Small workshops want help with tending machines, sorting and light assembly, but have no room for a fenced robot. They need a six-axis collaborative robot arm with a force sensor and a two-finger hand, which works beside people on an ordinary bench and finds the parts it picks up.

We sell through dealers, whose technicians must be able to change any joint at the customer's with hand tools. If the supply is cut, the arm must hold its pose. Other tools will be fitted too, fed at 12 or 24 V from an eight-pin M8 socket beside the tool face.

We are a machining and assembly shop. Tooling for any one piece may cost €30,000 at most, and one fitter with hand tools and a small press builds each arm.

| Target | Value |
|---|---|
| Yearly volume | 2,000 |
| Works cost, hand included | €9,000 at most |
| Payload at the tool face, hand included | 5 kg |
| Reach from the base axis | 850 mm |
| Part carried in the hand | 1 kg |
| Opening of the hand | at least 80 mm |
| Travel of each arm joint | 360° either way |
| Speed of each arm joint | 180°/s |
| Repeatability | ±0.1 mm |
| Mass, complete with hand and bench mount | 23 kg at most |
| Supply | 48 V DC, 200 W on average |
| Protection of the arm | IP54 |
| Dealers' machine mounts | four M8 and two 8 mm dowels on Ø132 |
| Benches | four M8 bolts from below on Ø108 |
| Tool face | ISO 9409-1-50-4-M6 |

---

**What the joints must carry**

1. **The shoulder sets the large drive.** At full stretch the tool face lies 912 mm out, so 5 kg alone asks 5 × 9.81 × 0.912 = 45 Nm. With the arm's own weight, and the load's centre some way beyond the tool face, I estimate 106 Nm at the shoulder and 12.7 Nm at the first wrist, both still to be tested.

**Six joints from two modules**

2. **Each joint holds its own motor, gear, brake and board.** Motors in the base with belts would lighten the arm, but belts would need nested shafts and bevel gears to pass the joints, and a dealer could not change one joint alone.

3. **Two sizes, three of each.** One size for all would be simplest. But a large joint weighs about 3.7 kg and a small one 1.2 kg, so large wrists would add 7.5 × 9.81 × 0.82 = 60 Nm at the shoulder. Six special joints would need six sets of tooling. Two sizes bring each housing to 6,000 a year, which serves the €9,000.

4. **Three offset wrists, not a compact wrist driven from the forearm.** That would need another gear train. Here the same small module comes three times, each step 94.65 mm.

5. **Links of 425 and 392.25 mm.** With one wrist step they give 911.9 mm. The forearm runs 121.35 mm beside the upper arm, so the tubes pass with 121.35 − 43 − 37.5 = 40.9 mm between them.

**Torque without backlash, and a hole through the middle**

6. **Strain wave gears with crossed roller bearings.** At 912 mm, 0.1 mm is 0.63° of motor turn, easy for the motor's encoder to resolve. Backlash in a planetary gear would use up that allowance. The flexspline is fixed and the circular spline drives, so a 100:1 gear gives 101:1. Both sizes are of the stronger SHG series, with mean limits of 140 and 14 Nm. An SHF gear of the same outline would allow the small joints only 11, below the 12.7 at the first wrist.

7. **Frameless 48 V motors.** The large one gives 10 A × 0.127 Nm/A × 101 × 0.8 = 102.6 Nm, rated at 102, and 150 Nm at 14.6 A. The small one could give 70 / 317 × 101 × 0.8 = 17.8 Nm and is held to its gear's 14, with a peak of 28. At 180°/s the motors turn at 3,030 rpm. The large one then gives back 317 rad/s × 0.127 = 40 V, which leaves 8 of the 48 V for losses in wires and windings; full speed under load is to be tested.

8. **Wires twist through the joints; there are no slip rings.** A tube of 14 mm bore (9 mm in the wrists) turns with the output and keeps them off the motor shaft. The cable holder's tower lengthens the free stretch to about 128 mm, so a full turn twists it by 360 / 0.128 = 2,810°/m. The fine-stranded AWG22 bears 2,990.

**Holding still when the power goes**

9. **A pin catches a four-armed star.** A spring-applied disc brake needs a magnet that lifts its whole clamping force, here up to 1.4 / (2 × 0.12 × 0.0129) = 450 N. The pin's spring pushes with about 1 N, so a solenoid on the board suffices: even at 100 °C and 44.6 V it starts with 2.4 N. A joint can sag by up to 90° / 101 = 0.9° before an arm meets the pin.

10. **The star slips.** Rigidly fixed, it would pass the whole shock of a stop into the gear. It is clamped between bronze washers and set by a nut to 1.4 Nm ± 5 % (small joints 0.2 Nm). The joint holds at least 1.33 × 101 = 134 Nm. A stop loads it with at most 1.47 × 101 / 0.8 = 186 Nm, and the gear bears 369.

**Joints that a dealer can part**

11. **Screw rings with keyholes.** Screws from inside would mean stripping the joint. Instead, started screws pass through keyholes, an 11° twist (14° on small joints) catches them, and one radial screw locks the angle. There the fitter need not hold the weight while starting screws. The upper arm's two flanges have plain holes instead, as their screws come in beside the tube. The M4 heads and washers stand 3.6 mm high in a 4 mm seam, so they are hexagons for an open spanner.

12. **Ten M4 on Ø104, eight M3 on Ø66.** At 3 Nm each M4 pulls 3 / (0.2 × 0.004) = 3,750 N. Friction of 0.15 then holds 10 × 3,750 × 0.15 × 0.052 = 290 Nm, above the 186 of a stop.

**Light links and a foot for two mounts**

13. **Upper arm: 6061 tube, Ø86 × 4, with welded flanges.** Ø86 is about the largest that leaves room for the screws: 52 − 4 (washer) − 43 − 4 (fillet) = 1 mm. Faces and holes are cut after welding, so distortion does not reach the axes. The flanges' rims are 5 mm thick: at 4 mm a braked stop is estimated to load them with 92 of the 115 MPa that the weld leaves them, at 5 mm with about 92 × (4 / 5)² = 59. Their fatigue in daily work has still to be worked out.

14. **Forearm: 6061 tube, Ø75 × 3, bonded.** One end takes a cast elbow, the other a turned flange. Each lap is 22 mm long at radius 35. Even a stop's 186 Nm, taken as bending, gives only 186,000 / (π × 35² × 22) = 2.2 MPa, where structural epoxy usually bears 15 or more. A grooved pin in each lap sets the angle.

15. **The base plate fits the Ø132 mounts directly.** For benches, a tapped stand plate joins the Ø108 bolts to that pattern.

**A hand that closes flat**

16. **Parallelogram fingers.** Sliding jaws that open 80 mm need 40 mm of travel each. With 25 mm carriages the hand would be some 130 mm wide. Links of 55 mm swinging 60° open 2 × 55 × sin 60° = 95 mm in a body about 102 mm wide, and keep the pads parallel. The price is a fingertip that rises 27.5 mm while opening, and knuckles that then reach 187 mm across.

17. **The hand has its own cables outside.** Computer, camera and servos take about 10 + 2 + 36 = 48 W, and the tool socket gives 24 V × 0.6 A = 14 W. Its two cables, 9 and 5.5 mm thick, do not fit through the wrists' 9 mm bore. The force sensor's plug takes a third, ready-made cable, which comes in the box. The dealer ties it beside these two, with the same loops, and leads it to the control cabinet; until then the sensor cannot report.

**Making**

- **Housings, elbow:** A356, gravity die-cast and machined. A pressure die with slides is unlikely to stay under €30,000, and milling from solid wastes most of the block. Walls get draft, and the motor seats are bored from one side.
- **Caps, shells, cable holders, fingers:** moulded in PC-ABS, ABS, nylon and glass-filled nylon, with draft.
- **Shafts:** 42CrMo4, turned, hardened and ground for bearings and seals.
- **Flanges, plates, wire tubes, hubs, nuts:** turned, then milled or drilled where needed.
- **Hand frames, links, carriers:** flat 7075, laser-cut, with no tooling.
- **Bought:** gears, motors, bearings, seals, solenoids, force sensor, servos, camera, computer.

**Assembly and service**

1. Bond in the stator. Insert shaft and bearing plate from the output side.
2. From the cap side fit pin, washers, star, disc spring, hub and nut. Run in the brake, set its slip and lock the nut.
3. Add gear, output flange, wire tube, code disc and board.
4. Build outward from the base. Before each connection closes, thread the wires and, where the seam has a rubber band, slip it over; plug the wires' far ends once it is closed.
5. Fit cable holders, gaskets, caps and the slit seam rings, slide the rubber bands home, then fit the hand and its cables.

To change a joint, first prop up the arm beyond it, so that it cannot fall. Then open the caps, take off the cable holders, unplug, slide the seam bands aside, take off the slit rings, take out the lock screws, loosen the ring screws and twist. At the upper arm the ring screws come right out.

**Check against the brief**

- **Volume of 2,000, tooling limit of €30,000:** not costed.
- **Works cost:** not costed. The two joint sizes, gravity dies and laser-cut hand serve it.
- **Payload, 5 kg:** missed as a continuous load at full stretch. The estimate of 106 Nm exceeds the large joints' rated 102, though not their peak of 150. The small joints' rated 14 cover the estimated 12.7 by only a tenth, so wrists and hand must be weighed to confirm it. The large joints need a motor for 12 A, which gives 12 × 0.127 × 101 × 0.8 = 123 Nm, within their gear's 140, and a housing long enough for it. The motor's length, and the housing and joint offsets that follow from it, have to be worked out.
- **Reach:** met, 912 mm against 850, with the tool face pointing down.
- **1 kg in the hand:** missed once an emergency stop or a power cut takes the finger servos' supply, as only gear friction then holds the part; otherwise to be tested. The pads press with 0.8 / 0.055 = 14.5 N less friction, about 13 N, so they need a grip of 9.81 / 26 = 0.38 at rest, and more while the arm speeds up.
- **Opening:** met, 95 mm against 80.
- **Finding parts:** to be tested with the hand's depth camera and computer.
- **Build by one fitter, with hand tools and a small press:** to be tried on the first arms.
- **Travel:** missed at the elbow, where the wrist is estimated to meet the shoulder near 160°, and at the shoulder on a bench, whose top stops the upper arm. The other joints turn 360° on the bare arm where the pose leaves room. With the hand's cables tied on, no joint makes whole turns: one wrist may make half a turn, or all three a quarter, and the elbow stops 20° past straight. Do these ranges suffice for the buyer?
- **Speed, repeatability, IP54, average power:** to be tested.
- **Mass:** 20.2 kg by estimate as drawn; to be worked out anew with the large joints' motor and housing, the fingers' spring and servos and the brakes' release, which together may add 23 − 20.2 = 2.8 kg at most.
- **Supply, 48 V:** met for the arm; the hand also needs 12 V from the control cabinet.
- **Mounts, tool face, tool socket:** met, with four M8 and two 8 mm dowels on Ø132, four M8 threads on Ø108, four M6 on Ø50 with the ISO spigot of Ø63, and an eight-pin M8 socket for 12 or 24 V.
- **Hold on power loss:** missed by the sag; strength to be tested. The brakes are set to hold at least 134 and 19 Nm, against 106 and 12.7, after a sag of up to 0.9° a joint. As the shoulder's star stops that fall, it can slip by another 106 × 0.9 / (134 − 106) = 3.4°, gear friction left out. This joint alone then lowers the tool face by up to 912 × sin 4.3° = 68 mm; does the buyer accept this?
- **Hand-tool service:** to be tested. The joints' connections open with hand tools, but the wires' plugs must pass the joint's tube, which has only a 9 mm bore in the wrists.

Weak spots:

- Wrist power wires twist 3,360°/m of the 3,440 they bear, and those of the large joints 2,810 of 2,990. Their life over the full travel must be tested; if it is too short, the cable holders need taller towers, under taller caps.
- An emergency stop also cuts the finger servos, so only gear friction holds the part. A spring must keep the fingers gripping 1 kg, and the servos be sized to open against it. The spring's place, its force over the whole opening and the servos' torque have to be worked out.
- Freeing a brake by hand means taking off its cap. To free someone trapped, two helpers must instead force the arm up until the shoulder's star slips. At full stretch this takes up to (186 + 106) / 0.82 = 356 N at the forearm's end, and with the arm bent it can take more. The manual must show this, but the hazard stays open: the brakes need a release that one person can work from outside, without supply.
- The arm's contact forces on people must be measured and kept within the limits of ISO/TS 15066.

To do next:

1. Work out the large joints' 12 A motor with its housing, the fingers' spring with its servos, and the brakes' outside release: the model that follows has none of them yet.
2. Get the buyer's answers on travel and sag.
3. Release the arm only with all three changes made, the costs and the upper arm flanges' fatigue worked out, every open test passed and the contact forces within their limits.

design.py (build123d, millimetres) builds the pieces and their assembly, and ends with product, the parts list, where each made piece names the folder of its shop programs. Its other words: bodies: what moves as one, the first standing still; joins: how the copies of a body hold; joints: a tree, each at 0 in the pose drawn; stops: copies that meet at the end of a range; loops: pins that close a linkage; couples: gears, screws, belts and cables; springs: their two ends; cables: drawn only; order: each copy with the way it comes from, and how far; show: about six seconds of the product at work; stands: false if it is held, hung or bolted down; mounted: what a wall, door or bench holds; yearly: how many are made in a year; spec: the ratings, loads, sizes and flows of such a product; drives: what moves each axis; tools: tool points with their payload; harnesses: wires and cables with their ends, holds and runs, cut to length. Part 1 of 3:

FILE: design.py
"""Six-axis collaborative arm (5 kg, 850 mm) with a force sensor and a two-finger hand."""

from functools import cache
from math import cos, hypot, pi, radians, sin, sqrt, tan
from types import SimpleNamespace as Sizes

from build123d import *


# ---------------------------------------------------------------- Axes
SHOULDER_HEIGHT = 89.2
UPPER_ARM = 425
FOREARM = 392.25
SHOULDER_OFFSET = 135.85
WRIST_OFFSET = 109.15
WRIST_STEP = 94.65
TOOL_OFFSET = 82.3
ELBOW_OFFSET = SHOULDER_OFFSET + WRIST_STEP - WRIST_OFFSET
POSE = (75, -17.5, -82, -9.5, 90.5, 13)  # each joint's angle between its side port and its alignment screw
RATIO = 101

# ---------------------------------------------------------------- Joint modules
# A module's z is its axis, with the output below and the cap above; its side port lies on +x. Names in _r are radii.
LARGE = Sizes(
    name="Large", r=59, wall=4, port_r=57.5, out=69, port=SHOULDER_OFFSET - 69, mouth=60, cut=36, blend_top=59,
    rim=4, bolt=4, bolt_length=12, bolt_r=52, bolt_places=12, keyhole=8.8, twist=11, spigot_r=47, align_length=12,
    cap_top=65.5, cap_tilt=9, cap_crown=3, cap_edge=10, cap_wall=2.5, cap_screw_r=51, cap_screws={45: 20, 315: 20, 135: 35, 225: 35},
    gear_size=25, gear_r=55, seat=-32, brim=3, race=20, race_r=45, flex_r=31.3, ring_r=42.5, ring=10,
    gear_screw_r=51, gear_screws=12, gear_screw_length=35, ring_screw_r=38.5, ring_screws=16, ring_screw_length=20, ring_screw_z=-70,
    floor=-20, port_end=26.5, plate_r=46.5, plate=4, stator_r=38, stack=24, stack_top=1.5, turns=4.5, rotor_r=21, slots=18, poles=12, cup_wall=3.5,
    bearing="6805", journal_r=12.5, bearing_r=18.5, bearing_width=7, body_r=14, nose_r=11, cam_seat_r=11.5, flats=22.2, press=0.02,
    tube_r=8.5, tube_bearing="6703", tube_bearing_r=11.5,
    wave_r=18, wave_strip=0.4, seal_width=4, motor_seal_r=16, output_seal_r=14, brim_seal_r=48, spline_seal_r=35,
    spring=Sizes(outer=39.6, inner=25.5, strip=0.9, free=1.75, fitted=1.4, newtons=380), nut_thread=38,
    pin_r=30, pin_angle=120, post_r=37, lead_r=32.5, lead_angle=315, lead_hole=8, lead_notch=(16, 12.5), board_r=50, eye_r=46,
    plugs={"axis power": (16, 35, 180), "axis bus": (21.5, -5.5, 0), "port power": (33, -3, 0), "port bus": (43.5, -11, 90), "motor": (2.5, -30, 270), "wrist power": (15, -16.5, 0)},  # x, y, angle
)
SMALL = Sizes(
    name="Small", r=38.5, wall=3, port_r=37.5, out=48, port=WRIST_STEP - 48, mouth=41, cut=28, blend_top=41,
    rim=3, bolt=3, bolt_length=10, bolt_r=33, bolt_places=10, keyhole=6.8, twist=14, spigot_r=29, align_length=10,
    cap_top=62.5, cap_tilt=5, cap_crown=1.5, cap_edge=10, cap_wall=2, cap_screw_r=31, cap_screws={60: 25, 300: 25, 180: 40},
    gear_size=14, gear_r=35, seat=-22.5, brim=2, race=13, race_r=27, flex_r=18.1, ring_r=25, ring=6,
    gear_screw_r=32, gear_screws=8, gear_screw_length=25, ring_screw_r=22, ring_screws=8, ring_screw_length=16, ring_screw_z=-49.5,
    floor=-13.5, port_end=21, plate_r=28, plate=3, stator_r=25, stack=15, stack_top=2, turns=4, rotor_r=14, slots=12, poles=10, cup_wall=3.5,
    bearing="6803", journal_r=8.5, bearing_r=13, bearing_width=5, body_r=9.75, nose_r=7.5, cam_seat_r=7.75, flats=15.1, press=0.012,
    tube_r=6, tube_bearing="6701", tube_bearing_r=9,
    wave_r=12.85, wave_strip=0.25, seal_width=3, motor_seal_r=11.5, output_seal_r=10.5, brim_seal_r=29.5, spline_seal_r=19.5,
    spring=Sizes(outer=27.7, inner=17.3, strip=0.5, free=1, fitted=0.8, newtons=76), nut_thread=26,
    pin_r=21, pin_angle=150, post_r=24, lead_r=20.5, lead_angle=250, lead_hole=5.5, lead_notch=(7.5, 9), board_r=34, eye_r=30.5,
    plugs={"axis power": (8.5, 16.5, 270), "axis bus": (15.5, 6, 0), "port power": (20.5, 14.5, 270), "port bus": (24, -5.5, 0), "motor": (-1, -24, 90)},  # x, y, angle
)
MODULES = (LARGE, LARGE, LARGE, SMALL, SMALL, SMALL)
SLANT = 23
BEAD_HEIGHT, BEAD_WIDTH = 4.5, 1.5
CAP_STEP, RIB_ANGLE, RIB_R = 1.8, 180, 1.3
PANEL_ANGLE, PANEL_WIDTH, PANEL_TOP, PANEL_PROUD = 151, 18, 43, 0.8
GASKET, GASKET_GAP = 1, 0.85
CAP_BOSS_R, CAP_THREAD = 4.2, 6.5
SPIGOT, SPIGOT_PLAY = 5, 0.05
NOSE, NOSE_STEP, SLIDE_RING, SEAM_GAP = 1, 1.8, 0.8, 0.3
BAND_STRETCH = 0.25
ALIGN_DEPTH, ALIGN_SLOT = 3, 3.1
CAST_DRAFT, MOULD_DRAFT = 1.5, 1
SHUT_OFF = 4  # the draft where a mould's halves shut on each other
DECK_UNDER, DECK = 8, 13  # the motor's rear wall
PRELOAD, WAVE_WIDTH, SHOULDER, PORT_SILL = 1, 2.5, 2.5, 1.5
CORD, CORD_SEAT = 1, 0.8  # the O-rings at both faces of the gear
BRAKE_SEAT, WASHER, STAR, STAR_ARMS = 19.5, 1, 2, 4
PIN_BODY, PIN_BORE, PIN_NECK, PIN_STROKE = 8, 5, 3, 3
GUIDE_FLOOR, GUIDE_FOOT, PIN_SEAT, GUIDE_TOP = 9.5, 10, 18, 20
GUIDE_BUSH, GUIDE_BOSS_R, GUIDE_VENT = 10, 7, 3.3  # ISO 3547 wrapped bush 8 x 10 x 10
SPRING_SEAT, FLATS_END = BRAKE_SEAT + 2 * WASHER + STAR, BRAKE_SEAT - 0.5
SHAFT_TOP, DISC_SEAT, HUB_TOP, BOARD_SEAT, BOARD, MAGNET_SEAT, TUBE_TOP = 27.8, 31.5, 33.3, 35, 1.6, 38.9, 43
HUB_SEAT, HUB_UNDER, HUB_NECK = 23.8, 25.3, 2
NUT_PITCH, NUT_WALL, NUT_HEIGHT, NUT_SKIRT, NUT_HOLE_Z = 0.75, 3, 5.8, 1.1, 27.5  # the brake's setting nut
SPANNER_HOLES, SPANNER_HOLE = (0, 90, 270), 2
TUBE_WALL, TUBE_BEARING, TUBE_BEARING_SEAT, LEAD_IN = 1.5, 4, 28, 1.5
GROOVE_Z, GROOVE_WIDTH, GROOVE_DEPTH, RETAINER, RETAINER_WALL = TUBE_BEARING_SEAT + TUBE_BEARING, 0.5, 0.45, 0.4, 1.4
TRACK_RELIEF = 0.1  # the motor seal's track lies so far under the bearing's seat
MAGNET_WIDTH, MAGNET_SCREW_Z, MAGNET_SPOT, MAGNET_SPOT_DEPTH = 6, 41.3, 2.1, 0.4
BOARD_TOP = BOARD_SEAT + BOARD
POSTS, POST_THREAD = (90, 210, 330), 8
FENCE, FENCE_TOP, FENCE_START, FENCE_SPAN = 3, 27, -30, 75
SPACER, HOLDER_PLATE, EYE, EYE_SLIT = 8, 2, 5.5, 2.2
TOWER_TOP, TOWER_BORE, TOWER_WALL = 54, 7.2, 1.6
GROMMET_BORES, GROMMET_LIP = {"Wide": 3.4, "Narrow": 2}, 0.8
HOLDER_TOP = BOARD_TOP + SPACER + HOLDER_PLATE
PORT_NOTCH = (7.5, 9)  # depth and width
SOLENOID_D, SOLENOID_HEIGHT, SOLENOID_PINS, PLUNGER_HOLE = 11, 15, 8.5, 5.6
SOLENOID_OHMS = 48  # on the 48 V bus it starts its stroke with 3.9 N, and with 2.4 N at 100 C and 44.6 V
PITCH = {2: 0.4, 2.5: 0.45, 3: 0.5, 4: 0.7, 6: 1, 8: 1.25, 12: 1.5}
CLEAR = {2: 2.4, 2.5: 2.9, 3: 3.4, 4: 4.5, 6: 6.6}
SHORT_THREAD = 5.5
PLATE_PRESS, RING_PRESS, PUSH, SLIP, BOND = 0.045, 0.005, 0.01, 0.02, 0.04  # on the radius, as is each module's press
CLIP_STRIP, CLIP_WIDTH, CLIP_FOOT = 0.8, 6, 5

# ---------------------------------------------------------------- Base, tubes and tool flange
STAND_R, STAND = 82.5, 15
STAND_BORE_R, BENCH_BOLT_R, BENCH_BOLTS = 40, 54, (0, 90, 180, 270)  # M8 from under the bench
BASE_R, BASE_RIM = 74.5, 8
BASE_FLOOR, LEDGE_R = 2, 32
BASE_HEIGHT = SHOULDER_HEIGHT - LARGE.out
BASE_SLOPE_TOP, SCOOP_ANGLE, SCOOP_FILLET, SCOOP_CUTTER = 17, 56, 5, 16
BASE_BOLT_R, BASE_BOLTS, BASE_HOLE, BASE_SPOT, BASE_SEAT = 66, (45, 135, 225, 315), 8.5, 15, 7
BASE_DOWELS, BASE_DOWEL, BASE_DOWEL_LENGTH, DOWEL_SLOT = (90, 270), 8, 22, 10
MAIN_CABLE = 9
INLET_ANGLE, INLET_Z, INLET_SEAT, INLET_HOLE, INLET_SPOT = 180, 9, 56.5, 12, 15
LEDGE, MAIN_CLIP_R, EARTH_R, EARTH_ANGLE, EARTH_LUG = 8.2, 37.5, 41, 255, 0.8
CLAMP_BORE, CLAMP_WALL, CLAMP_EARS, CLAMP_WIDTH, CLAMP_SCREWS = 8, 1.3, 3.5, 9, 19
LIP_POCKET, LIP_POCKET_SPAN = 4, 18  # width and angle
UPPER_R, TUBE_RIM, FLANGE_COLLAR, FLANGE_FILLET = 43, 5, 10, 4
UPPER_WALL, FLANGE_PILOT = 4, 6
UPPER_LENGTH = UPPER_ARM - 2 * (LARGE.port + FLANGE_COLLAR)
FORE_R, ELBOW_REACH, FORE_EDGE = 37.5, 59, 0.8
FORE_PIN, FORE_PIN_INSET = 4, 6.5
FORE_PIN_LENGTH = 6
FORE_WALL, FORE_LAP, FORE_SEAT_R, ELBOW_WALL = 3, 22, 35, 4
ELBOW_DROP = ELBOW_OFFSET - LARGE.out
FORE_NECK = SMALL.out - SMALL.mouth
FORE_LENGTH = FOREARM - ELBOW_REACH - SMALL.port - FORE_NECK
TOOL_HEIGHT = TOOL_OFFSET - SMALL.out
ISO_SPIGOT_R, ISO_STEP, ISO_RECESS_R, ISO_BOLT_R, ISO_BOLTS, ISO_DOWEL, ISO_DEPTH = 31.5, 6.5, 15.75, 25, (45, 135, 225, 315), 6, 9  # ISO 9409-1-50-4-M6
ISO_COUNTERSINK = 7
SOCKET_Z, SOCKET_SEAT, SOCKET_FLAT = 19.5, 34.5, 13.5
TOOL_LEDGE, TOOL_BOARD_R, TOOL_SCREW_R, TOOL_SCREWS = 13.5, 27.5, 24.2, (30, 180, 335)
TOOL_POST, TOOL_WIRES, TOOL_CLIP_TURN = 6, 3.4, 40  # the first screw stands on a post, and holds the wires' clip
TOOL_PLUGS = {"power": (8, -12, 90), "bus": (-0.5, -12, 180), "socket": (-13, -5, 0)}
PEG_OFFSET, PEG_PITCH, PEG_HOLE = 2.5, 2.5, 1.7  # the Nano-Fit header's pegs
TOOL_NETS = ("AI2", "AI3", "DI1", "DI0", "+24V", "DO1", "DO0", "GND")  # pins 1 to 8 of the M8 socket, IEC 61076-2-104
UPPER_TIE, FORE_TIE = 127, 176

# ---------------------------------------------------------------- Hand: z from the tool face, front toward -y
ADAPTER_R, ADAPTER, HEAD_POCKET, HEAD_DEPTH = 30.5, 12, 11, 3.5
SENSOR_R, SENSOR_TOP, SENSOR_STEPS = 35, 1.5, (-17, -26.5, -31.5, -36)
LOCK_SCREWS, LOCK_Z, LOCK_SEAT = (0, 60, 120, 180, 240, 300), -6, 32.5
PALM_BOLT_R = 24
HAND_TOP, HAND_NECK, HAND_BOTTOM, NECK_R = -39, -58.5, -178, 37.5
PALM_R, PALM_UNDER = 34.5, -42
TONGUE_R, TONGUE_END = NECK_R - 0.3, HAND_NECK
SHELL_ROWS = [  # z, half width, depth of the front, depth of the back, fullness
    (-48, 35, 36, 36.3, 2.1), (HAND_NECK, 37.3, 37.4, 37.8, 2.25), (-77, 41.5, 39.5, 38.3, 2.65), (-97, 45.5, 41, 37, 3.6), (-118, 48.5, 42, 36, 5),
    (-138, 50.5, 42, 36, 6), (-158, 51, 42, 36, 6.5), (HAND_BOTTOM - 1, 49.5, 41, 35.5, 6.5),
]
SHELL_EDGE = 4
SHELL_WALL = 2.2
BUTTON_Z, BUTTON_HOLE, BUTTON_DISH, BUTTON_SEAT = -96, 16.2, 27, 37
FRAME, LINK, CARRIER = 2, 3, 2.5
THRUST, THRUST_R, PIVOT_SPRING = 0.5, 7, 0.5  # at each pivot a wave washer clamps the link between two thrust washers
GAP, LINK_BACK = LINK + 2 * THRUST + PIVOT_SPRING, (LINK - PIVOT_SPRING) / 2
FRAME_FACE = GAP / 2 + FRAME
PALM_SCREWS = [(-24, -49), (0, -49), (24, -49)]
SHELL_SCREWS = [(-31, -84), (31, -84), (-37, -124), (37, -124)]
HAND_PLUGS = [(-12, -76), (10, -104)]  # power and data
WINDOW = (-76, 40, 14)  # z, width and height of the wires' way through the frame
DRIVE_PIVOT, LINK_LENGTH, LINK_ANGLE = (16.5, -154), 55, 12
KNUCKLE = (22, 11)
OUTER_PIVOT = (DRIVE_PIVOT[0] + KNUCKLE[0], DRIVE_PIVOT[1] + KNUCKLE[1])
BUSH, HORN_R, HORN_SCREW_R, HORN_SCREWS = 6, 10.25, 8, (45, 135, 225, 315)
SERVO = Sizes(width=28.5, length=46.5, height=34, axis=11.25, screws=[(-11, 15), (11, 15), (-11, 31), (11, 31)])
COMPUTER = Sizes(width=50, top=-62, bottom=-144, under=9, over=24, sockets=39, screws=[(-21, -92), (21, -92), (-21, -112), (21, -112)])
CAMERA = Sizes(width=71, top=-164.5, bottom=-174.5, under=7, over=21, lenses=(-25, 0, 25), screws=[(-3.5, -170), (3.5, -170)])
FINGER_BAR, FINGER_BAR_X, FINGER_BAR_END, FINGER_SCREWS = 8.5, -7, -46, (-12, -29)  # from the inner knuckle pin
FINGER_FACE, FINGER_BACK, FINGER_ROOT, FINGER_TIP, FINGER_TAPER, PAD = -15, 0.5, -11, -85, 48, 1.5
FINGER_WIDTH = GAP + 2 * CARRIER
COUNTERSINK, SUNK = 5.5, 0.5
FINGER_CORES = [(-50, 11), (-56, 10), (-62, 8.5), (-68, 6.5), (-74, 4.5)]  # place and depth

UP = (Align.CENTER, Align.CENTER, Align.MIN)
DOWN = (Align.CENTER, Align.CENTER, Align.MAX)
FLIP = Rot(180, 0, 0)
CUT = Mode.SUBTRACT


# ================================================================ Shared features
def taper(depth, angle):
    return depth * tan(radians(angle))


def polar(r, angle, z=0):
    return r * cos(radians(angle)), r * sin(radians(angle)), z


def around(r, angles, z=0):
    return [Rot(0, 0, a) * Pos(r, 0, z) for a in angles]


def evenly(count, start=0):
    return [360 * (k + start) / count for k in range(count)]


def radial(r, angle, z):
    """A place whose z points away from the axis."""
    return Rot(0, 0, angle) * Pos(r, 0, z) * Rot(0, 90, 0)


def half_section(corners):
    """Corners (r, z), (r, z, chamfer) or (r, z, radius, "round") as a sketch to revolve about z."""
    with BuildSketch(Plane.XZ) as sketch:
        Polygon(*[c[:2] for c in corners], align=None)
        for r, z, *edge in corners:
            if edge:
                (fillet if edge[1:] else chamfer)(sketch.vertices().sort_by_distance((r, z, 0))[0], edge[0])
    return sketch.sketch


def turned(corners):
    with BuildPart() as part:
        revolve(half_section(corners), Axis.Z)
    return part.part


def ring(inner_r, outer_r, z0, z1):
    return turned([(inner_r, z0), (outer_r, z0), (outer_r, z1), (inner_r, z1)])


def drafted(r, z_small, z_large, angle):
    """A cone of radius r at z_small that widens toward z_large."""
    return turned([(0, z_small), (r, z_small), (r + taper(abs(z_large - z_small), angle), z_large), (0, z_large)])


def tapped(size, depth):
    """A blind tapped hole below z = 0, with the tap drill two pitches deeper."""
    core_r, end = (size - PITCH[size]) / 2, -depth - 2 * PITCH[size]
    return turned([(0, 0), (size / 2, 0), (size / 2, -depth), (core_r, -depth), (core_r, end), (0, end - taper(core_r, 20))])


def put(shape, places, mode=Mode.ADD):
    add([place * shape for place in places], mode=mode)


def bolt_angles(s):
    """A connection's screws: an even circle, less the two places in line with the alignment screw."""
    return [a for a in evenly(s.bolt_places) if a % 180]


def bolt_thread(s):
    return s.bolt_length - s.rim + 0.7


def align_place(s):
    return radial(s.port_r - 0.5, 0, -ALIGN_DEPTH)


def cut_connection(s, face):
    """The female half of a connection, below z = 0 of face: pilot bore, screw circle and alignment screw."""
    put(turned([(0, 0), (s.spigot_r + 0.5, 0), (s.spigot_r, -0.5), (s.spigot_r, -SPIGOT - 0.5), (0, -SPIGOT - 0.5)]), [face], CUT)
    put(tapped(s.bolt, bolt_thread(s)), [face * p for p in around(s.bolt_r, bolt_angles(s))], CUT)
    put(turned([(0, 4), (3.25, 4), (3.25, 0), (1.5, 0), (1.5, -s.align_length), (0, -s.align_length)]), [face * align_place(s)], CUT)


def keyhole(s):
    """The screw's head passes the round end, and a twist brings its shank to the slot's end on +x."""
    with BuildSketch() as sketch:
        with BuildLine(mode=Mode.PRIVATE):
            way = CenterArc((0, 0), s.bolt_r, 0, s.twist)
        SlotArc(way, CLEAR[s.bolt])
        with Locations(polar(s.bolt_r, s.twist)):
            Circle(s.keyhole / 2)
    return sketch.sketch


def align_slot(s):
    with BuildSketch() as sketch:
        with Locations((s.spigot_r, 0)):
            SlotOverall(7, ALIGN_SLOT)
    return sketch.sketch


def cut_keyholes(s, face_z):
    extrude([Pos(0, 0, face_z) * Rot(0, 0, a) * keyhole(s).face() for a in bolt_angles(s)], s.rim, dir=(0, 0, 1), mode=CUT)


def cut_align_slot(s, face_z):
    extrude(Pos(0, 0, face_z - SPIGOT) * align_slot(s), SPIGOT - 1, mode=CUT)


def spigot_corners(s, face_z):
    return [(s.spigot_r - SPIGOT_PLAY, face_z - SPIGOT, 0.5), (s.spigot_r - SPIGOT_PLAY, face_z)]


# ================================================================ Housing
def port_face(s):
    return Location(Plane((s.port, 0, 0), x_dir=(0, 0, 1), z_dir=(1, 0, 0)))


def rim_plane(s, lift=0):
    return Plane(Pos(0, 0, s.cut + lift) * Rot(0, -SLANT, 0))


def rim_height(s, angle):
    """Where a cap screw's axis meets the housing's slanted rim."""
    return s.cut + taper(polar(s.cap_screw_r, angle)[0], SLANT)


def port_blend(s):
    """The side port: a loft from its round face to a saddle on the barrel."""
    def saddle(share):
        points = []
        for angle in evenly(32):
            up, side, _ = polar(1, angle)
            foot = (abs(side / (s.r - 0.5)) ** 2.6 + abs(up / (s.blend_top if up > 0 else s.mouth - 0.5)) ** 2.6) ** (-1 / 2.6)
            r = s.port_r + (foot - s.port_r) * share ** 2
            lift = (hypot(s.port, s.port_r * side) - s.r) * (1 - share) ** 2 - 0.2 * share
            points.append((sqrt((s.r + lift) ** 2 - (r * side) ** 2), r * side, r * up))
        return points

    rows = [saddle(k / 6) for k in range(7)] + [[(0, y / 2, z / 2) for _, y, z in saddle(1)]]
    wires = [Wire([Edge.make_spline(row, periodic=True, parameters=list(range(len(row) + 1)))]) for row in rows]
    return Solid(Shell([Face(wires[0]), *Shell.make_loft(wires[:-1]).faces(), *Shell.make_loft(wires[-2:], ruled=True).faces(), Face(wires[-1])])).fix()


def housing_skin(s, stock=0):
    with BuildPart() as part:
        with Locations((0, 0, -s.mouth - NOSE - stock)):
            Cylinder(s.r, 3 * s.r, rotation=(0, 0, 180), align=UP)
        add(port_blend(s))
        split(bisect_by=rim_plane(s), keep=Keep.BOTTOM)
    return part.part


def boss_top(s):
    return DECK_UNDER + s.bearing_width + PRELOAD + SHOULDER


def solenoid_place(s):
    return around(s.pin_r, [s.pin_angle])[0]


def motor_cup(s, stock=0):
    """What stands on the gear seat inside the barrel: stator seat, rear wall, bosses for bearing and brake pin, board posts and a fence."""
    cup_r, boss_r = s.stator_r + s.cup_wall, s.bearing_r + 3
    foot_r = cup_r + taper(DECK - s.floor, CAST_DRAFT)
    with BuildPart() as part:
        revolve(half_section([(0, s.floor - 1), (foot_r + 2, s.floor - 1), (foot_r + 2, s.floor), (foot_r, s.floor, 1.5, "round"), (cup_r, DECK, 0.8, "round"), (boss_r + 0.3, DECK, 1.5, "round"), (boss_r, boss_top(s), 0.8, "round"), (0, boss_top(s))]), Axis.Z)
        put(drafted(3 - taper(stock, CAST_DRAFT), BOARD_SEAT + stock, DECK, CAST_DRAFT), around(s.post_r, POSTS))
        put(drafted(GUIDE_BOSS_R, GUIDE_TOP + stock, DECK - 1, CAST_DRAFT), [solenoid_place(s)])
        with BuildSketch(Plane(Rot(0, 0, s.pin_angle) * Pos(0, 0, boss_top(s) - 1))):  # the web between the two bosses
            Rectangle(s.pin_r, GUIDE_BUSH, align=(Align.MIN, Align.CENTER))
        extrude(amount=DECK - boss_top(s), taper=-CAST_DRAFT)
        with BuildSketch(Plane.XY.offset(FENCE_TOP)):  # keeps the wires from the side port off the brake star
            with BuildLine(mode=Mode.PRIVATE):
                arc = CenterArc((0, 0), s.post_r - 2, FENCE_START, FENCE_SPAN)
            SlotArc(arc, FENCE)
        extrude(amount=DECK - 1 - FENCE_TOP, taper=-CAST_DRAFT)
    return part.part


def rear_room(s):
    """The room under the cap, round the motor and between the bosses of the cap screws."""
    top = s.cut + taper(s.r, SLANT) + 4
    with BuildPart() as part:
        revolve(half_section([(0, s.floor), (s.r - s.wall - taper(top - s.floor, 1), s.floor, 1.5, "round"), (s.r - s.wall, top), (0, top)]), Axis.Z)
        for angle in s.cap_screws:
            height = rim_height(s, angle) + 7 - s.floor
            with BuildSketch(Plane(around(s.cap_screw_r, [angle], s.floor - 1)[0])):
                SlotCenterPoint((5, 0), (0, 0), 2 * (CAP_BOSS_R + taper(height, 1)) - 1)
            boss = extrude(amount=height, taper=1, mode=Mode.PRIVATE)
            add(boss.split(rim_plane(s), Keep.BOTTOM), mode=CUT)
    return part.part


def port_room(s):
    """The way from the side port into the rear room, above the gear seat."""
    mouth_r, end = s.spigot_r - 1, s.port_end
    with BuildPart() as part:
        put(drafted(mouth_r - taper(s.port - end, CAST_DRAFT), end - s.port, 4, CAST_DRAFT), [port_face(s)])
        split(bisect_by=Plane(Pos(end, 0, s.floor + PORT_SILL) * Rot(0, CAST_DRAFT, 0)), keep=Keep.TOP)
    return part.part


def housing_bore(s):
    """Seats of gear, O-ring, bearing plate, stator and rear bearing, all bored from the output side."""
    end, step, spring_z = -s.mouth - NOSE, s.seat + s.plate, DECK_UNDER + s.bearing_width + PRELOAD
    return [
        (0, end), (s.gear_r + 0.4, end), (s.gear_r, end + 0.4), (s.gear_r, s.seat), (s.brim_seal_r, s.seat), (s.brim_seal_r, s.seat + CORD_SEAT),
        (s.plate_r, s.seat + CORD_SEAT, 0.3), (s.plate_r, step), (s.stator_r, step, 0.5), (s.stator_r, s.stack_top), (s.stator_r - 1, s.stack_top), (s.stator_r - 1, DECK_UNDER),
        (s.bearing_r, DECK_UNDER, 0.5), (s.bearing_r, spring_z), (s.bearing_r - 2, spring_z), (s.bearing_r - 2, boss_top(s)), (0, boss_top(s)),
    ]


def gear_thread(s):
    return s.gear_screw_length - s.race - s.brim + 2 * PITCH[s.bolt]


def housing(s):
    with BuildPart() as part:
        add(housing_skin(s))
        add(rear_room(s), mode=CUT)
        add(port_room(s), mode=CUT)
        add(motor_cup(s))
        revolve(half_section(housing_bore(s)), Axis.Z, mode=CUT)
        add(ring(s.r - NOSE_STEP, s.r + 1, -s.mouth - NOSE, -s.mouth), mode=CUT)
        cut_connection(s, port_face(s))
        put(tapped(s.bolt, gear_thread(s)), [p * FLIP for p in around(s.gear_screw_r, evenly(s.gear_screws), s.seat)], CUT)
        for angle in s.cap_screws:
            with Locations(polar(s.cap_screw_r, angle, rim_height(s, angle) - 1)):
                Cylinder(2, 3, align=UP, mode=CUT)
                add(tapped(3, CAP_THREAD), mode=CUT)
        put(tapped(3, POST_THREAD), around(s.post_r, POSTS, BOARD_SEAT), CUT)
        put(turned([(0, DECK_UNDER), (GUIDE_VENT / 2, DECK_UNDER), (GUIDE_VENT / 2, GUIDE_FLOOR), (GUIDE_BUSH / 2, GUIDE_FLOOR), (GUIDE_BUSH / 2, GUIDE_TOP), (0, GUIDE_TOP)]), [solenoid_place(s)], CUT)
        with Locations(polar(s.lead_r, s.lead_angle, DECK_UNDER)):
            Cylinder(s.lead_hole / 2, DECK - DECK_UNDER, align=UP, mode=CUT)
    return part.part


# ================================================================ Cap
def dome(s, inset):
    """The cap's drafted wall and leaning, crowned top; inset gives its inside."""
    crown_r = s.r ** 2 / (2 * s.cap_crown)
    with BuildPart() as part:
        add(drafted(s.r - CAP_STEP - inset, 80, 0, MOULD_DRAFT))
        with Locations(Pos(0, 0, s.cap_top) * Rot(0, -s.cap_tilt, 0) * Pos(0, 0, -crown_r) * Rot(0, 90, 0)):
            Sphere(crown_r - inset, mode=Mode.INTERSECT)
        fillet(part.faces().filter_by(GeomType.SPHERE).edges(), s.cap_edge - inset)
    return part.part


def cap_seat(s, angle):
    return Rot(0, 0, angle) * Pos(s.cap_screw_r, 0, rim_height(s, angle) - CAP_THREAD + s.cap_screws[angle])


def cap_panel(s):
    """A raised field beside the rib, curved like the wall."""
    with BuildPart() as part:
        with BuildSketch(Plane(around(s.r, [PANEL_ANGLE], PANEL_TOP)[0])):
            Rectangle(10, PANEL_WIDTH)
        extrude(amount=-PANEL_TOP, taper=-MOULD_DRAFT)
        add(drafted(s.r - CAP_STEP + PANEL_PROUD, 80, 0, MOULD_DRAFT), mode=Mode.INTERSECT)
    return part.part


def cap_skin(s):
    with BuildPart() as part:
        add(drafted(s.r + BEAD_WIDTH - 1, 80, 0, MOULD_DRAFT))
        split(bisect_by=rim_plane(s, GASKET_GAP + BEAD_HEIGHT), keep=Keep.BOTTOM)
        fillet(part.faces().sort_by(Axis.Z)[-1].edges(), 1.2)
        add(dome(s, 0))
        if s is SMALL:
            put(drafted(RIB_R, cap_seat(s, RIB_ANGLE).position.Z - 0.5, 0, MOULD_DRAFT / 2), around(s.r - RIB_R, [RIB_ANGLE]))
            add(cap_panel(s))
        for angle, length in s.cap_screws.items():
            put(turned([(0, -length), (1.6, -length), (1.6 + taper(length, 0.5), 0), (0, 0)]), [cap_seat(s, angle)], CUT)
            with BuildSketch(Plane(cap_seat(s, angle))):
                SlotCenterPoint((5, 0), (0, 0), 6.4)
            extrude(amount=20, taper=-MOULD_DRAFT, mode=CUT)
        split(bisect_by=rim_plane(s, GASKET_GAP), keep=Keep.TOP)
    return part.part


def cap_room(s):
    with BuildPart() as part:
        add(dome(s, s.cap_wall))
        put(drafted(CAP_BOSS_R + 0.8, 0, 80, 0.6), around(s.cap_screw_r + 1, s.cap_screws), CUT)
    return part.part


def cap(s):
    with BuildPart() as part:
        add(cap_skin(s))
        add(cap_room(s), mode=CUT)
    return part.part


def gasket(s):
    """Lies flat here; on the slanted rim its ellipse covers the round wall."""
    stretch = 1 / cos(radians(SLANT))
    eyes = [(x * stretch, y) for x, y, _ in (polar(s.cap_screw_r, a) for a in s.cap_screws)]
    with BuildPart() as part:
        with BuildSketch():
            Ellipse(s.r * stretch, s.r)
            Ellipse((s.r - s.wall - 0.2) * stretch, s.r - s.wall - 0.2, mode=CUT)
            with Locations(eyes):
                Circle(CAP_BOSS_R + 1)
                Circle(2.1, mode=CUT)
        extrude(amount=GASKET)
    return part.part


# ================================================================ Inside a joint
def race_end(s):
    return s.seat - s.brim - s.race


def ring_seat(s):
    return race_end(s) - 1 - s.ring


def output_seal_z(s):
    return ring_seat(s) - CORD_SEAT - s.seal_width


def output_flange_profile(s):
    rim_top, collar_r, seal_z = -s.out + s.rim, s.ring_r + 3.5, output_seal_z(s)
    return [
        (s.tube_r, -s.out - SPIGOT, 0.3), *spigot_corners(s, -s.out), (s.r - 0.5, -s.out, 0.5), (s.r - 0.5, rim_top, 0.3), (collar_r, rim_top), (collar_r, rim_top + 3, 0.3),
        (s.ring_r, rim_top + 3, 0.5), (s.ring_r, ring_seat(s)), (s.spline_seal_r, ring_seat(s)), (s.spline_seal_r, ring_seat(s) - CORD_SEAT),
        (s.output_seal_r, ring_seat(s) - CORD_SEAT, 0.3), (s.output_seal_r, seal_z), (s.tube_r, seal_z),
    ]


def ring_screw_places(s):
    return [p * FLIP for p in around(s.ring_screw_r, evenly(s.ring_screws, 0.5), s.ring_screw_z)]


def output_flange(s):
    with BuildPart() as part:
        revolve(half_section(output_flange_profile(s)), Axis.Z)
        with Locations(ring_screw_places(s)):
            Cylinder(s.bolt, SPIGOT, align=UP, mode=CUT)
            Cylinder(CLEAR[s.bolt] / 2, ring_seat(s) - s.ring_screw_z, align=DOWN, mode=CUT)
        cut_keyholes(s, -s.out)
        cut_align_slot(s, -s.out)
    return part.part


def wire_tube_profile(s):
    """Turns with the output, carries its encoder ring and keeps the wires off the motor shaft. Its foot is bonded while the bearing at its head holds it true."""
    seat, bore_r = -s.out - SPIGOT, s.tube_r - TUBE_WALL
    return [(bore_r, seat - 1.5, 1.4, "round"), (s.tube_r + 1.5, seat - 1.5, 0.3), (s.tube_r + 1.5, seat), (s.tube_r - PUSH, seat), (s.tube_r - PUSH, TUBE_TOP, 0.3), (bore_r, TUBE_TOP, 0.3)]


def magnet_spot(s):
    """The set screw's tip stands in it, which fixes the magnet ring's angle and air gap."""
    return radial(s.tube_r - MAGNET_SPOT_DEPTH, 180, MAGNET_SCREW_Z)


def wire_tube(s):
    with BuildPart() as part:
        revolve(half_section(wire_tube_profile(s)), Axis.Z)
        with Locations(magnet_spot(s)):
            Cylinder(MAGNET_SPOT / 2, TUBE_WALL, align=UP, mode=CUT)
    return part.part


def front_bearing_z(s):
    return s.seat + s.plate - s.bearing_width


def motor_seal_z(s):
    return front_bearing_z(s) - 1.5 - s.seal_width


def bearing_plate_profile(s):
    """The front bearing is bonded in, and takes the wave generator's thrust both ways."""
    top, hub_r, seal_r = s.seat + s.plate, s.bearing_r + 3, s.motor_seal_r
    return [
        (s.journal_r + 0.75, motor_seal_z(s) - 1.5), (hub_r, motor_seal_z(s) - 1.5, 0.5), (hub_r, s.seat), (s.plate_r + PLATE_PRESS, s.seat), (s.plate_r + PLATE_PRESS, top, 0.5),
        (s.bearing_r + SLIP, top, 0.5), (s.bearing_r + SLIP, front_bearing_z(s)), (seal_r, front_bearing_z(s), 0.3), (seal_r, motor_seal_z(s)), (s.journal_r + 0.75, motor_seal_z(s)),
    ]


def spacer_seat(s):
    return DECK_UNDER + s.bearing_width


def motor_shaft_profile(s):
    """From the output: seal land, wave generator, seal track, front journal, rotor, collar, rear journal, brake star, encoder hub.
    A cone leads onto the track and onto each journal. The front bearing passes the track without touching it."""
    j, bore_r, end, cam_top, front = s.journal_r, s.tube_r + 0.5, ring_seat(s) - s.seal_width, ring_seat(s) + s.ring + 2, s.seat + s.plate
    cam_r, track_r, seat_r, hub_r, rear = s.cam_seat_r + s.press, j - TRACK_RELIEF, j + RING_PRESS, s.nose_r + s.press, spacer_seat(s) + 2
    return [
        (bore_r, end), (s.nose_r, end, 0.5), (s.nose_r, ring_seat(s)), (cam_r, ring_seat(s) + 0.6), (cam_r, cam_top), (j - 0.3, cam_top),
        (track_r, cam_top + LEAD_IN), (track_r, front_bearing_z(s) - LEAD_IN), (seat_r, front_bearing_z(s)), (seat_r, front),
        (s.body_r - BOND, front, 0.3), (s.body_r - BOND, s.stack_top), (s.body_r + 1, s.stack_top), (s.body_r + 1, s.stack_top + 3), (s.body_r, s.stack_top + 3), (s.body_r, DECK_UNDER),
        (seat_r, DECK_UNDER), (seat_r, rear), (j - 0.5, rear + LEAD_IN), (j - 0.5, HUB_SEAT), (hub_r, HUB_SEAT), (hub_r, SHAFT_TOP, 0.3), (bore_r, SHAFT_TOP),
    ]


def motor_shaft(s):
    """Two flats drive the brake's friction washers."""
    with BuildPart() as part:
        revolve(half_section(motor_shaft_profile(s)), Axis.Z)
        with Locations(around(s.flats / 2, (90, 270), FLATS_END)):
            Box(2, s.flats, SHAFT_TOP - FLATS_END, align=(Align.MIN, Align.CENTER, Align.MIN), mode=CUT)
    return part.part


def encoder_hub_profile(s):
    """Of steel like the shaft and the wire tube's bearing, so that both fits stay as they are when warm. It is pressed home with retaining compound,
    and its rim is threaded for the brake's nut."""
    neck_r, rim_r, seat_r = s.journal_r + HUB_NECK - BOND, s.nut_thread / 2, s.tube_bearing_r + SLIP
    return [
        (s.nose_r, HUB_SEAT, 0.2), (s.journal_r, HUB_SEAT), (s.journal_r, HUB_UNDER), (rim_r, HUB_UNDER, 0.5), (rim_r, DISC_SEAT, 0.5),
        (neck_r, DISC_SEAT), (neck_r, HUB_TOP, 0.3), (seat_r, HUB_TOP, 0.3), (seat_r, TUBE_BEARING_SEAT), (s.nose_r, TUBE_BEARING_SEAT),
    ]


def encoder_hub(s):
    """The bearing is bonded into the neck, and shut in by a retaining ring."""
    with BuildPart() as part:
        revolve(half_section(encoder_hub_profile(s)), Axis.Z)
        add(ring(0, s.tube_bearing_r + GROOVE_DEPTH, GROOVE_Z, GROOVE_Z + GROOVE_WIDTH), mode=CUT)
    return part.part


def nut_face(s):
    return SPRING_SEAT + s.spring.fitted


def nut_holes(s, angles=(180,)):
    return [radial(s.nut_thread / 2 + NUT_WALL, a, NUT_HOLE_Z) for a in angles]


def brake_nut_profile(s):
    bore_r, skirt_r, face = s.nut_thread / 2, s.spring.outer / 2 + 0.2, nut_face(s)
    return [(bore_r, face), (skirt_r, face), (skirt_r, face - NUT_SKIRT, 0.3), (bore_r + NUT_WALL, face - NUT_SKIRT, 0.3), (bore_r + NUT_WALL, face + NUT_HEIGHT), (bore_r, face + NUT_HEIGHT)]


def brake_nut(s):
    """Presses the disc spring's rim, and centres it. After running in it is turned by a hook spanner until the star slips at 1.4 Nm (small joints 0.2 Nm),
    within 5 %, and locked by its set screw: at a friction of 0.25 to 0.12 that takes 220 to 450 N (45 to 94) of the spring's 550 (110).
    The joint then holds 134 Nm (19) at least, and a stop that drives the gear backward loads it with 186 Nm (27) at most. The gear bears 369 Nm (70)."""
    with BuildPart() as part:
        revolve(half_section(brake_nut_profile(s)), Axis.Z)
        with Locations(nut_holes(s, SPANNER_HOLES)):
            Cylinder(SPANNER_HOLE / 2, NUT_WALL / 2, align=DOWN, mode=CUT)
        with Locations(nut_holes(s)):
            Cylinder(1, NUT_WALL + 1, align=DOWN, mode=CUT)
    return part.part


def brake_spacer_profile(s):
    """Stands on the rear bearing's inner ring, and carries the brake's lower washer."""
    return [(s.journal_r + BOND, spacer_seat(s)), (s.body_r, spacer_seat(s)), (s.body_r, BRAKE_SEAT, 0.2), (s.journal_r + BOND, BRAKE_SEAT, 0.2)]


def friction_washer(s):
    """Keyed to the shaft, so that only the oiled star slips, and no torque reaches spring and nut."""
    with BuildPart() as part:
        with BuildSketch(mode=Mode.PRIVATE) as hole:
            Circle(s.journal_r - 0.4)
            Rectangle(2 * s.journal_r, s.flats + 0.15, mode=Mode.INTERSECT)
        Cylinder(s.journal_r + 5, WASHER, align=UP)
        extrude(hole.sketch, WASHER, mode=CUT)
    return part.part


def brake_star(s):
    tip_r = s.pin_r - PIN_NECK / 2 - 0.7
    with BuildPart() as part:
        with BuildSketch() as sketch:
            Circle(s.journal_r + 6)
            with PolarLocations(tip_r / 2, STAR_ARMS):
                RectangleRounded(tip_r, 5, 1)
            fillet([v for v in sketch.vertices() if abs(hypot(v.X, v.Y) - s.journal_r - 6) < 0.01], 2)
            Circle(s.journal_r - 0.4, mode=CUT)
        extrude(amount=STAR)
    return part.part


def brake_pin_profile():
    """Drawn pushed down by the solenoid; lifted by the spring in its bore, its body stands between the star's arms, just over its bush.
    To free it, the motor first backs the star off."""
    body_r, bore_r, top = PIN_BODY / 2 - SLIP, PIN_BORE / 2, BOARD_SEAT - 4
    return [(0, PIN_SEAT), (bore_r, PIN_SEAT), (bore_r, GUIDE_FOOT), (body_r, GUIDE_FOOT, 0.3), (body_r, GUIDE_TOP, 0.3), (PIN_NECK / 2, GUIDE_TOP, 0.4, "round"), (PIN_NECK / 2, top, 0.3), (0, top)]


def make_brake_pin():
    return turned(brake_pin_profile())


BRAKE_SPRING = Sizes(wire=0.35, outer=4.5, fitted=PIN_SEAT - GUIDE_FLOOR, free=15.5, coils=12)  # 0.7 N with the brake on, 1.25 N off


def make_brake_spring():
    return ring(BRAKE_SPRING.outer / 2 - BRAKE_SPRING.wire, BRAKE_SPRING.outer / 2, 0, BRAKE_SPRING.fitted)


def drive_board_outline(s):
    """Notched for the cap's bosses, the wires from the side port and the motor leads."""
    with BuildSketch() as sketch:
        Circle(s.board_r)
        with Locations(around(s.cap_screw_r + 5, s.cap_screws)):
            SlotOverall(20.5, 12.5, mode=CUT)
        for angle, (depth, width) in ((0, PORT_NOTCH), (s.lead_angle, s.lead_notch)):
            with Locations(around(s.board_r + 2, [angle])):
                SlotOverall(2 * (depth + 2), width, mode=CUT)
        Circle(s.tube_r + 1, mode=CUT)
        with Locations(solenoid_place(s)):
            Circle(PLUNGER_HOLE / 2, mode=CUT)
    return sketch.sketch


def drive_board(s):
    with BuildPart() as part:
        extrude(drive_board_outline(s), BOARD)
        with Locations(around(s.post_r, POSTS)):
            Hole(1.6)
        with Locations(solenoid_place(s)), GridLocations(0, SOLENOID_PINS, 1, 2):
            Hole(0.5)
    return part.part


def holder_outline(s):
    """A spider over the board with two slit eyes: on the axis for the wires from the tube, at the rim for those from the port.
    It goes onto the board's spacers once the wires are threaded, and a soft grommet then grips them in each eye."""
    with BuildSketch() as sketch:
        for r, angle in [(s.post_r, a) for a in POSTS] + [(s.eye_r, 0)]:
            with Locations(around(r / 2, [angle])):
                Rectangle(r, 3.5)
        with Locations(around(s.post_r, POSTS)):
            Circle(3.3)
        with Locations((s.eye_r, 0)):
            Circle(EYE / 2 + 1.5)
        Circle(TOWER_BORE / 2 + TOWER_WALL + 0.8)
    return sketch.sketch


def tower_room():
    return drafted(TOWER_BORE / 2, TOWER_TOP - HOLDER_PLATE, HOLDER_TOP - HOLDER_PLATE - 1, SHUT_OFF)


def eye_places(s):
    return {"axis": Pos(0, 0, TOWER_TOP), "port": Pos(s.eye_r, 0, HOLDER_TOP)}


def cable_holder(s):
    """The middle eye stands on a tower, which lengthens the stretch of wire that takes the joint's twist."""
    under = HOLDER_TOP - HOLDER_PLATE
    with BuildPart() as part:
        extrude(Pos(0, 0, under) * holder_outline(s), HOLDER_PLATE)
        add(drafted(TOWER_BORE / 2 + TOWER_WALL, TOWER_TOP, HOLDER_TOP, SHUT_OFF))
        add(tower_room(), mode=CUT)
        with Locations(around(s.post_r, POSTS, HOLDER_TOP)):
            Hole(CLEAR[3] / 2)
        with Locations(*eye_places(s).values()):
            Hole(EYE / 2)
        with BuildSketch(Plane.XY.offset(under)), Locations((0, 0), (s.eye_r, 0)):
            Rectangle(EYE_SLIT, TOWER_BORE, align=(Align.CENTER, Align.MAX))
        extrude(amount=TOWER_TOP - under, taper=-MOULD_DRAFT, mode=CUT)
    return part.part


def slide_ring_profile(s):
    inner_r, width = s.r - NOSE_STEP + SLIP, s.out - s.rim - s.mouth - SEAM_GAP
    return [(inner_r, -width), (inner_r + SLIDE_RING, -width), (inner_r + SLIDE_RING, 0), (inner_r, 0, 0.3)]


def slide_ring(s):
    """Slit once, so that it opens over the seam."""
    with BuildPart() as part:
        revolve(half_section(slide_ring_profile(s)), Axis.Z)
        with Locations((s.r, 0, 0)):
            Box(10, 1, 20, mode=CUT)
    return part.part


def flat_ring(s):
    """Stretched onto the slide ring, it holds that shut, and lies captive between housing and flange."""
    (_, z), (seat_r, _) = slide_ring_profile(s)[:2]
    return ring(seat_r - BAND_STRETCH, s.r, z, 0)


# ================================================================ Base, arms and tool flange
BASE_FACE = Pos(0, 0, BASE_HEIGHT)
INLET_PLACE = radial(INLET_SEAT, INLET_ANGLE, INLET_Z)
MAIN_CLIP = around(MAIN_CLIP_R, [INLET_ANGLE], LEDGE)[0]
MAIN_CLIP_SCREWS = [MAIN_CLIP * Pos(0, side * CLAMP_SCREWS / 2) for side in (1, -1)]
LIP_POCKET_R = LARGE.spigot_r - LIP_POCKET / 2 - 0.1
EARTH_PLACE = around(EARTH_R, [EARTH_ANGLE], LEDGE)[0]  # masked from the anodising
DOWEL_HOLE_PLACE, DOWEL_SLOT_PLACE = around(BASE_BOLT_R, BASE_DOWELS)
STAND_HOLES = around(BASE_BOLT_R, BASE_BOLTS, STAND) + around(BENCH_BOLT_R, BENCH_BOLTS, STAND)
STAND_PROFILE = [(STAND_BORE_R, 0, 0.5), (STAND_R, 0, 1), (STAND_R, STAND, 1), (STAND_BORE_R, STAND, 0.5)]


def make_stand_plate():
    with BuildPart() as part:
        revolve(half_section(STAND_PROFILE), Axis.Z)
        with Locations(STAND_HOLES):
            Hole(4)
        with Locations(around(BASE_BOLT_R, BASE_DOWELS, STAND)):
            Hole(BASE_DOWEL / 2)
    return part.part


def base_profile():
    neck_r, bore_r = LARGE.port_r, LARGE.spigot_r
    return [
        (0, 0), (BASE_R, 0, 0.5), (BASE_R, BASE_RIM - 0.5), (BASE_R - 1, BASE_RIM + 0.5), (neck_r, BASE_SLOPE_TOP), (neck_r, BASE_HEIGHT, 0.3),
        (bore_r, BASE_HEIGHT, 0.5), (bore_r, LEDGE), (LEDGE_R, LEDGE, 1), (LEDGE_R, BASE_FLOOR), (0, BASE_FLOOR),
    ]


def dowel_slot(stock=0):
    """One dowel locates the base in a round hole. The other clocks it in this slot, which points at that hole and takes up the scatter of their distance."""
    with BuildSketch(Plane(DOWEL_SLOT_PLACE)) as sketch:
        SlotOverall(DOWEL_SLOT - 2 * stock, BASE_DOWEL + 2 * (SLIP - stock))
    return sketch.sketch

def make_base_plate():
    with BuildPart() as part:
        revolve(half_section(base_profile()), Axis.Z)
        put(base_scoop(), around(0, (0, 180), BASE_RIM), CUT)
        with Locations(around(BASE_BOLT_R, BASE_BOLTS, BASE_SEAT)):
            Cylinder(BASE_SPOT / 2, BASE_HEIGHT, align=UP, mode=CUT)
            Hole(BASE_HOLE / 2)
        with Locations(DOWEL_HOLE_PLACE):
            Cylinder(BASE_DOWEL / 2, BASE_RIM, align=UP, mode=CUT)
        extrude(dowel_slot(), BASE_RIM, mode=CUT)
        with Locations(INLET_PLACE):
            Cylinder(INLET_SPOT / 2, BASE_R - INLET_SEAT + 1, align=UP, mode=CUT)
            Cylinder(INLET_HOLE / 2, INLET_SEAT - LEDGE_R + 1, align=DOWN, mode=CUT)
        with BuildSketch(Plane.XY.offset(BASE_FLOOR)):  # room for the grommet's inner lip
            with BuildLine(mode=Mode.PRIVATE):
                arc = CenterArc((0, 0), LIP_POCKET_R, INLET_ANGLE - LIP_POCKET_SPAN / 2, LIP_POCKET_SPAN)
            SlotArc(arc, LIP_POCKET)
        extrude(amount=BASE_HEIGHT, dir=(0, 0, 1), mode=CUT)
        put(tapped(3, SHORT_THREAD), MAIN_CLIP_SCREWS, CUT)
        put(tapped(4, SHORT_THREAD), [EARTH_PLACE], CUT)
        cut_connection(LARGE, BASE_FACE)
    return part.part


def base_scoop():
    """The slope is scooped out round each pair of bolts."""
    inner_r = LARGE.port_r + SCOOP_CUTTER / 2 + 0.02
    with BuildPart() as part:
        with BuildSketch():
            with BuildLine():
                inner, outer = CenterArc((0, 0), inner_r, -SCOOP_ANGLE, 2 * SCOOP_ANGLE), CenterArc((0, 0), BASE_R + 5, -SCOOP_ANGLE, 2 * SCOOP_ANGLE)
                Line(inner @ 0, outer @ 0)
                Line(inner @ 1, outer @ 1)
            make_face()
            offset(amount=SCOOP_CUTTER / 2)
        extrude(amount=BASE_HEIGHT, dir=(0, 0, 1))
        fillet(part.edges().group_by(Axis.Z)[0], SCOOP_FILLET)
    return part.part


def tube_flange_profile(stock=0):
    """Welded on with stock; faces, spigots, screw circles and slots of both ends are then cut in line.
    The weld leaves the rim a yield of 115 MPa, of which the motor's peak torque takes 47 at the screw seats, and a braked stop 59."""
    s, pilot_r, bore_r, end = LARGE, UPPER_R - UPPER_WALL + 0.5 - BOND, UPPER_R - UPPER_WALL - 2.5, FLANGE_COLLAR + FLANGE_PILOT
    spigot = [(r + stock, *rest) for r, *rest in spigot_corners(s, -stock)]
    return [
        (bore_r, -SPIGOT - stock, 1 + stock), *spigot, (s.port_r, -stock, 0.3), (s.port_r, TUBE_RIM, 0.5), (UPPER_R, TUBE_RIM, FLANGE_FILLET, "round"),
        (UPPER_R, FLANGE_COLLAR), (pilot_r, FLANGE_COLLAR), (pilot_r, end, 0.5), (bore_r, end, 0.5),
    ]


def make_tube_flange():
    with BuildPart() as part:
        revolve(half_section(tube_flange_profile()), Axis.Z)
        with Locations(around(LARGE.bolt_r, bolt_angles(LARGE))):
            Hole(CLEAR[LARGE.bolt] / 2)
        cut_align_slot(LARGE, 0)
    return part.part


def tube_profile(r, wall, length, seat_r, lap, *edge):
    """Drawn tube, bored true at both ends."""
    return [(seat_r, 0, 0.5), (r, 0, *edge), (r, length), (seat_r, length, 0.5), (seat_r, length - lap - 1), (r - wall, length - lap - 2), (r - wall, lap + 2), (seat_r, lap + 1)]


UPPER_PROFILE = tube_profile(UPPER_R, UPPER_WALL, UPPER_LENGTH, UPPER_R - UPPER_WALL + 0.5, FLANGE_PILOT)
FORE_PROFILE = tube_profile(FORE_R, FORE_WALL, FORE_LENGTH, FORE_SEAT_R, FORE_LAP, FORE_EDGE)
# A pin through each bonded lap sets the elbow's axis parallel to wrist 1, and locks the lap.
WRIST_PIN = radial(FORE_R, 180, FORE_LENGTH - FORE_PIN_INSET)
ELBOW_PIN = radial(FORE_R, 0, FORE_PIN_INSET)
FORE_END = Pos(0, 0, FORE_LENGTH + FORE_NECK) * FLIP


def cut_pin_holes(*places):
    put(ring(0, FORE_PIN / 2, -2 * FORE_PIN, 0), places, CUT)


def make_upper_arm_tube():
    return turned(UPPER_PROFILE)


def make_forearm_tube():
    with BuildPart() as part:
        revolve(half_section(FORE_PROFILE), Axis.Z)
        cut_pin_holes(ELBOW_PIN, WRIST_PIN)
    return part.part


def forearm_flange_profile():
    s, neck_r, seat_r, end = SMALL, SMALL.spigot_r - 0.5, SMALL.r - NOSE_STEP, FORE_NECK + FORE_LAP
    return [
        (24, -SPIGOT, 0.5), *spigot_corners(s, 0), (s.r - 0.5, 0, 0.5), (s.r - 0.5, s.rim), (neck_r, s.rim), (neck_r, FORE_NECK - NOSE), (seat_r, FORE_NECK - NOSE), (seat_r, FORE_NECK),
        (FORE_SEAT_R - BOND, FORE_NECK), (FORE_SEAT_R - BOND, end, 0.5), (FORE_SEAT_R - 3, end, 0.5), (FORE_SEAT_R - 3, FORE_NECK + 4), (24, FORE_NECK + 3),
    ]


def make_forearm_flange():
    with BuildPart() as part:
        revolve(half_section(forearm_flange_profile()), Axis.Z)
        cut_keyholes(SMALL, 0)
        cut_align_slot(SMALL, 0)
        cut_pin_holes(FORE_END.inverse() * WRIST_PIN)
    return part.part


ELBOW_END = Pos(ELBOW_REACH, 0, -ELBOW_DROP) * Rot(0, 90, 0)
ELBOW_BORE_R = FORE_SEAT_R - ELBOW_WALL


def elbow_sweep(walls):
    """Ellipses that turn from the joint's face to the forearm, each smaller than the outside by its wall."""
    sections = []
    for k, wall in enumerate(walls):
        turn = pi / 2 * k / (len(walls) - 1)
        inner = Vector(ELBOW_REACH + (LARGE.port_r - ELBOW_REACH) * cos(turn), 0, (FORE_R - ELBOW_DROP) * sin(turn))
        outer = Vector(ELBOW_REACH - (LARGE.port_r + ELBOW_REACH) * cos(turn), 0, -(FORE_R + ELBOW_DROP) * sin(turn))
        half_height, half_width = (inner - outer).length / 2, FORE_R + (LARGE.port_r - FORE_R) * cos(turn) ** 1.6
        plane = Plane((inner + outer) / 2, x_dir=inner - outer, z_dir=(inner - outer).cross(Vector(0, 1, 0)))
        points = [plane.from_local_coords(((half_height - wall) * x, (half_width - wall) * y)) for x, y, _ in (polar(1, a) for a in range(-165, 196, 15))]
        sections.append(Face(Wire([Edge.make_spline(points, parameters=list(range(len(points))))])))
    with BuildPart() as part:
        loft(sections)
    return part.part


def elbow_skin():
    return elbow_sweep([0] * 7)


def elbow_room():
    """Thick under the screw circle, then an even wall."""
    return elbow_sweep([12, 11.5, 9.5, 7.5, 6.5, 6.5, FORE_R - ELBOW_BORE_R + 1.2])


def make_elbow_piece():
    with BuildPart() as part:
        add(elbow_skin())
        put(turned([(0, 0), (FORE_SEAT_R - BOND, 0), (FORE_SEAT_R - BOND, FORE_LAP, 0.5), (0, FORE_LAP)]), [ELBOW_END])
        add(elbow_room(), mode=CUT)
        put(ring(0, ELBOW_BORE_R, 0, FORE_LAP), [ELBOW_END], CUT)
        cut_connection(LARGE, Pos())
        cut_pin_holes(ELBOW_END * ELBOW_PIN)
    return part.part


TOOL_FACE = Pos(0, 0, TOOL_HEIGHT) * Rot(0, 0, 90)
SOCKET_PLACE = radial(SOCKET_SEAT, 270, SOCKET_Z)
ISO_HOLES = around(ISO_BOLT_R, (*ISO_BOLTS, 270))
TOOL_POST_PLACE, *TOOL_SCREW_PLACES = around(TOOL_SCREW_R, TOOL_SCREWS, TOOL_LEDGE + BOARD)
TOOL_CLIP = TOOL_POST_PLACE * Pos(0, 0, TOOL_POST) * Rot(0, 0, TOOL_CLIP_TURN)


def tool_flange_profile():
    s, step = SMALL, TOOL_HEIGHT - SPIGOT - 0.5
    return [
        (0, ISO_STEP), (ISO_RECESS_R, ISO_STEP), (ISO_RECESS_R, 0, 0.5), (ISO_SPIGOT_R, 0, 1), (ISO_SPIGOT_R, ISO_STEP), (s.port_r, ISO_STEP, 1), (s.port_r, TOOL_HEIGHT, 0.3),
        (s.spigot_r, TOOL_HEIGHT, 0.5), (s.spigot_r, step), (TOOL_BOARD_R + 0.6, step), (TOOL_BOARD_R + 0.6, TOOL_LEDGE), (21, TOOL_LEDGE), (21, TOOL_LEDGE - 3), (0, TOOL_LEDGE - 3),
    ]


def make_tool_flange():
    with BuildPart() as part:
        revolve(half_section(tool_flange_profile()), Axis.Z)
        put(tapped(6, ISO_DEPTH), [p * FLIP for p in around(ISO_BOLT_R, ISO_BOLTS)], CUT)
        with Locations((0, -ISO_BOLT_R)):
            Cylinder(ISO_DOWEL / 2, ISO_STEP, align=UP, mode=CUT)
        with Locations(ISO_HOLES):
            Cone(ISO_COUNTERSINK / 2, 0, ISO_COUNTERSINK / 2, align=UP, mode=CUT)
        put(tapped(2.5, SHORT_THREAD), around(TOOL_SCREW_R, TOOL_SCREWS, TOOL_LEDGE), CUT)
        with Locations(SOCKET_PLACE):
            Box(SOCKET_FLAT, 2 * SMALL.r, 5, align=UP, mode=CUT)
            Cylinder(4, 8, align=DOWN, mode=CUT)  # M8 x 0.5 for the tool socket
        cut_connection(SMALL, TOOL_FACE)
    return part.part
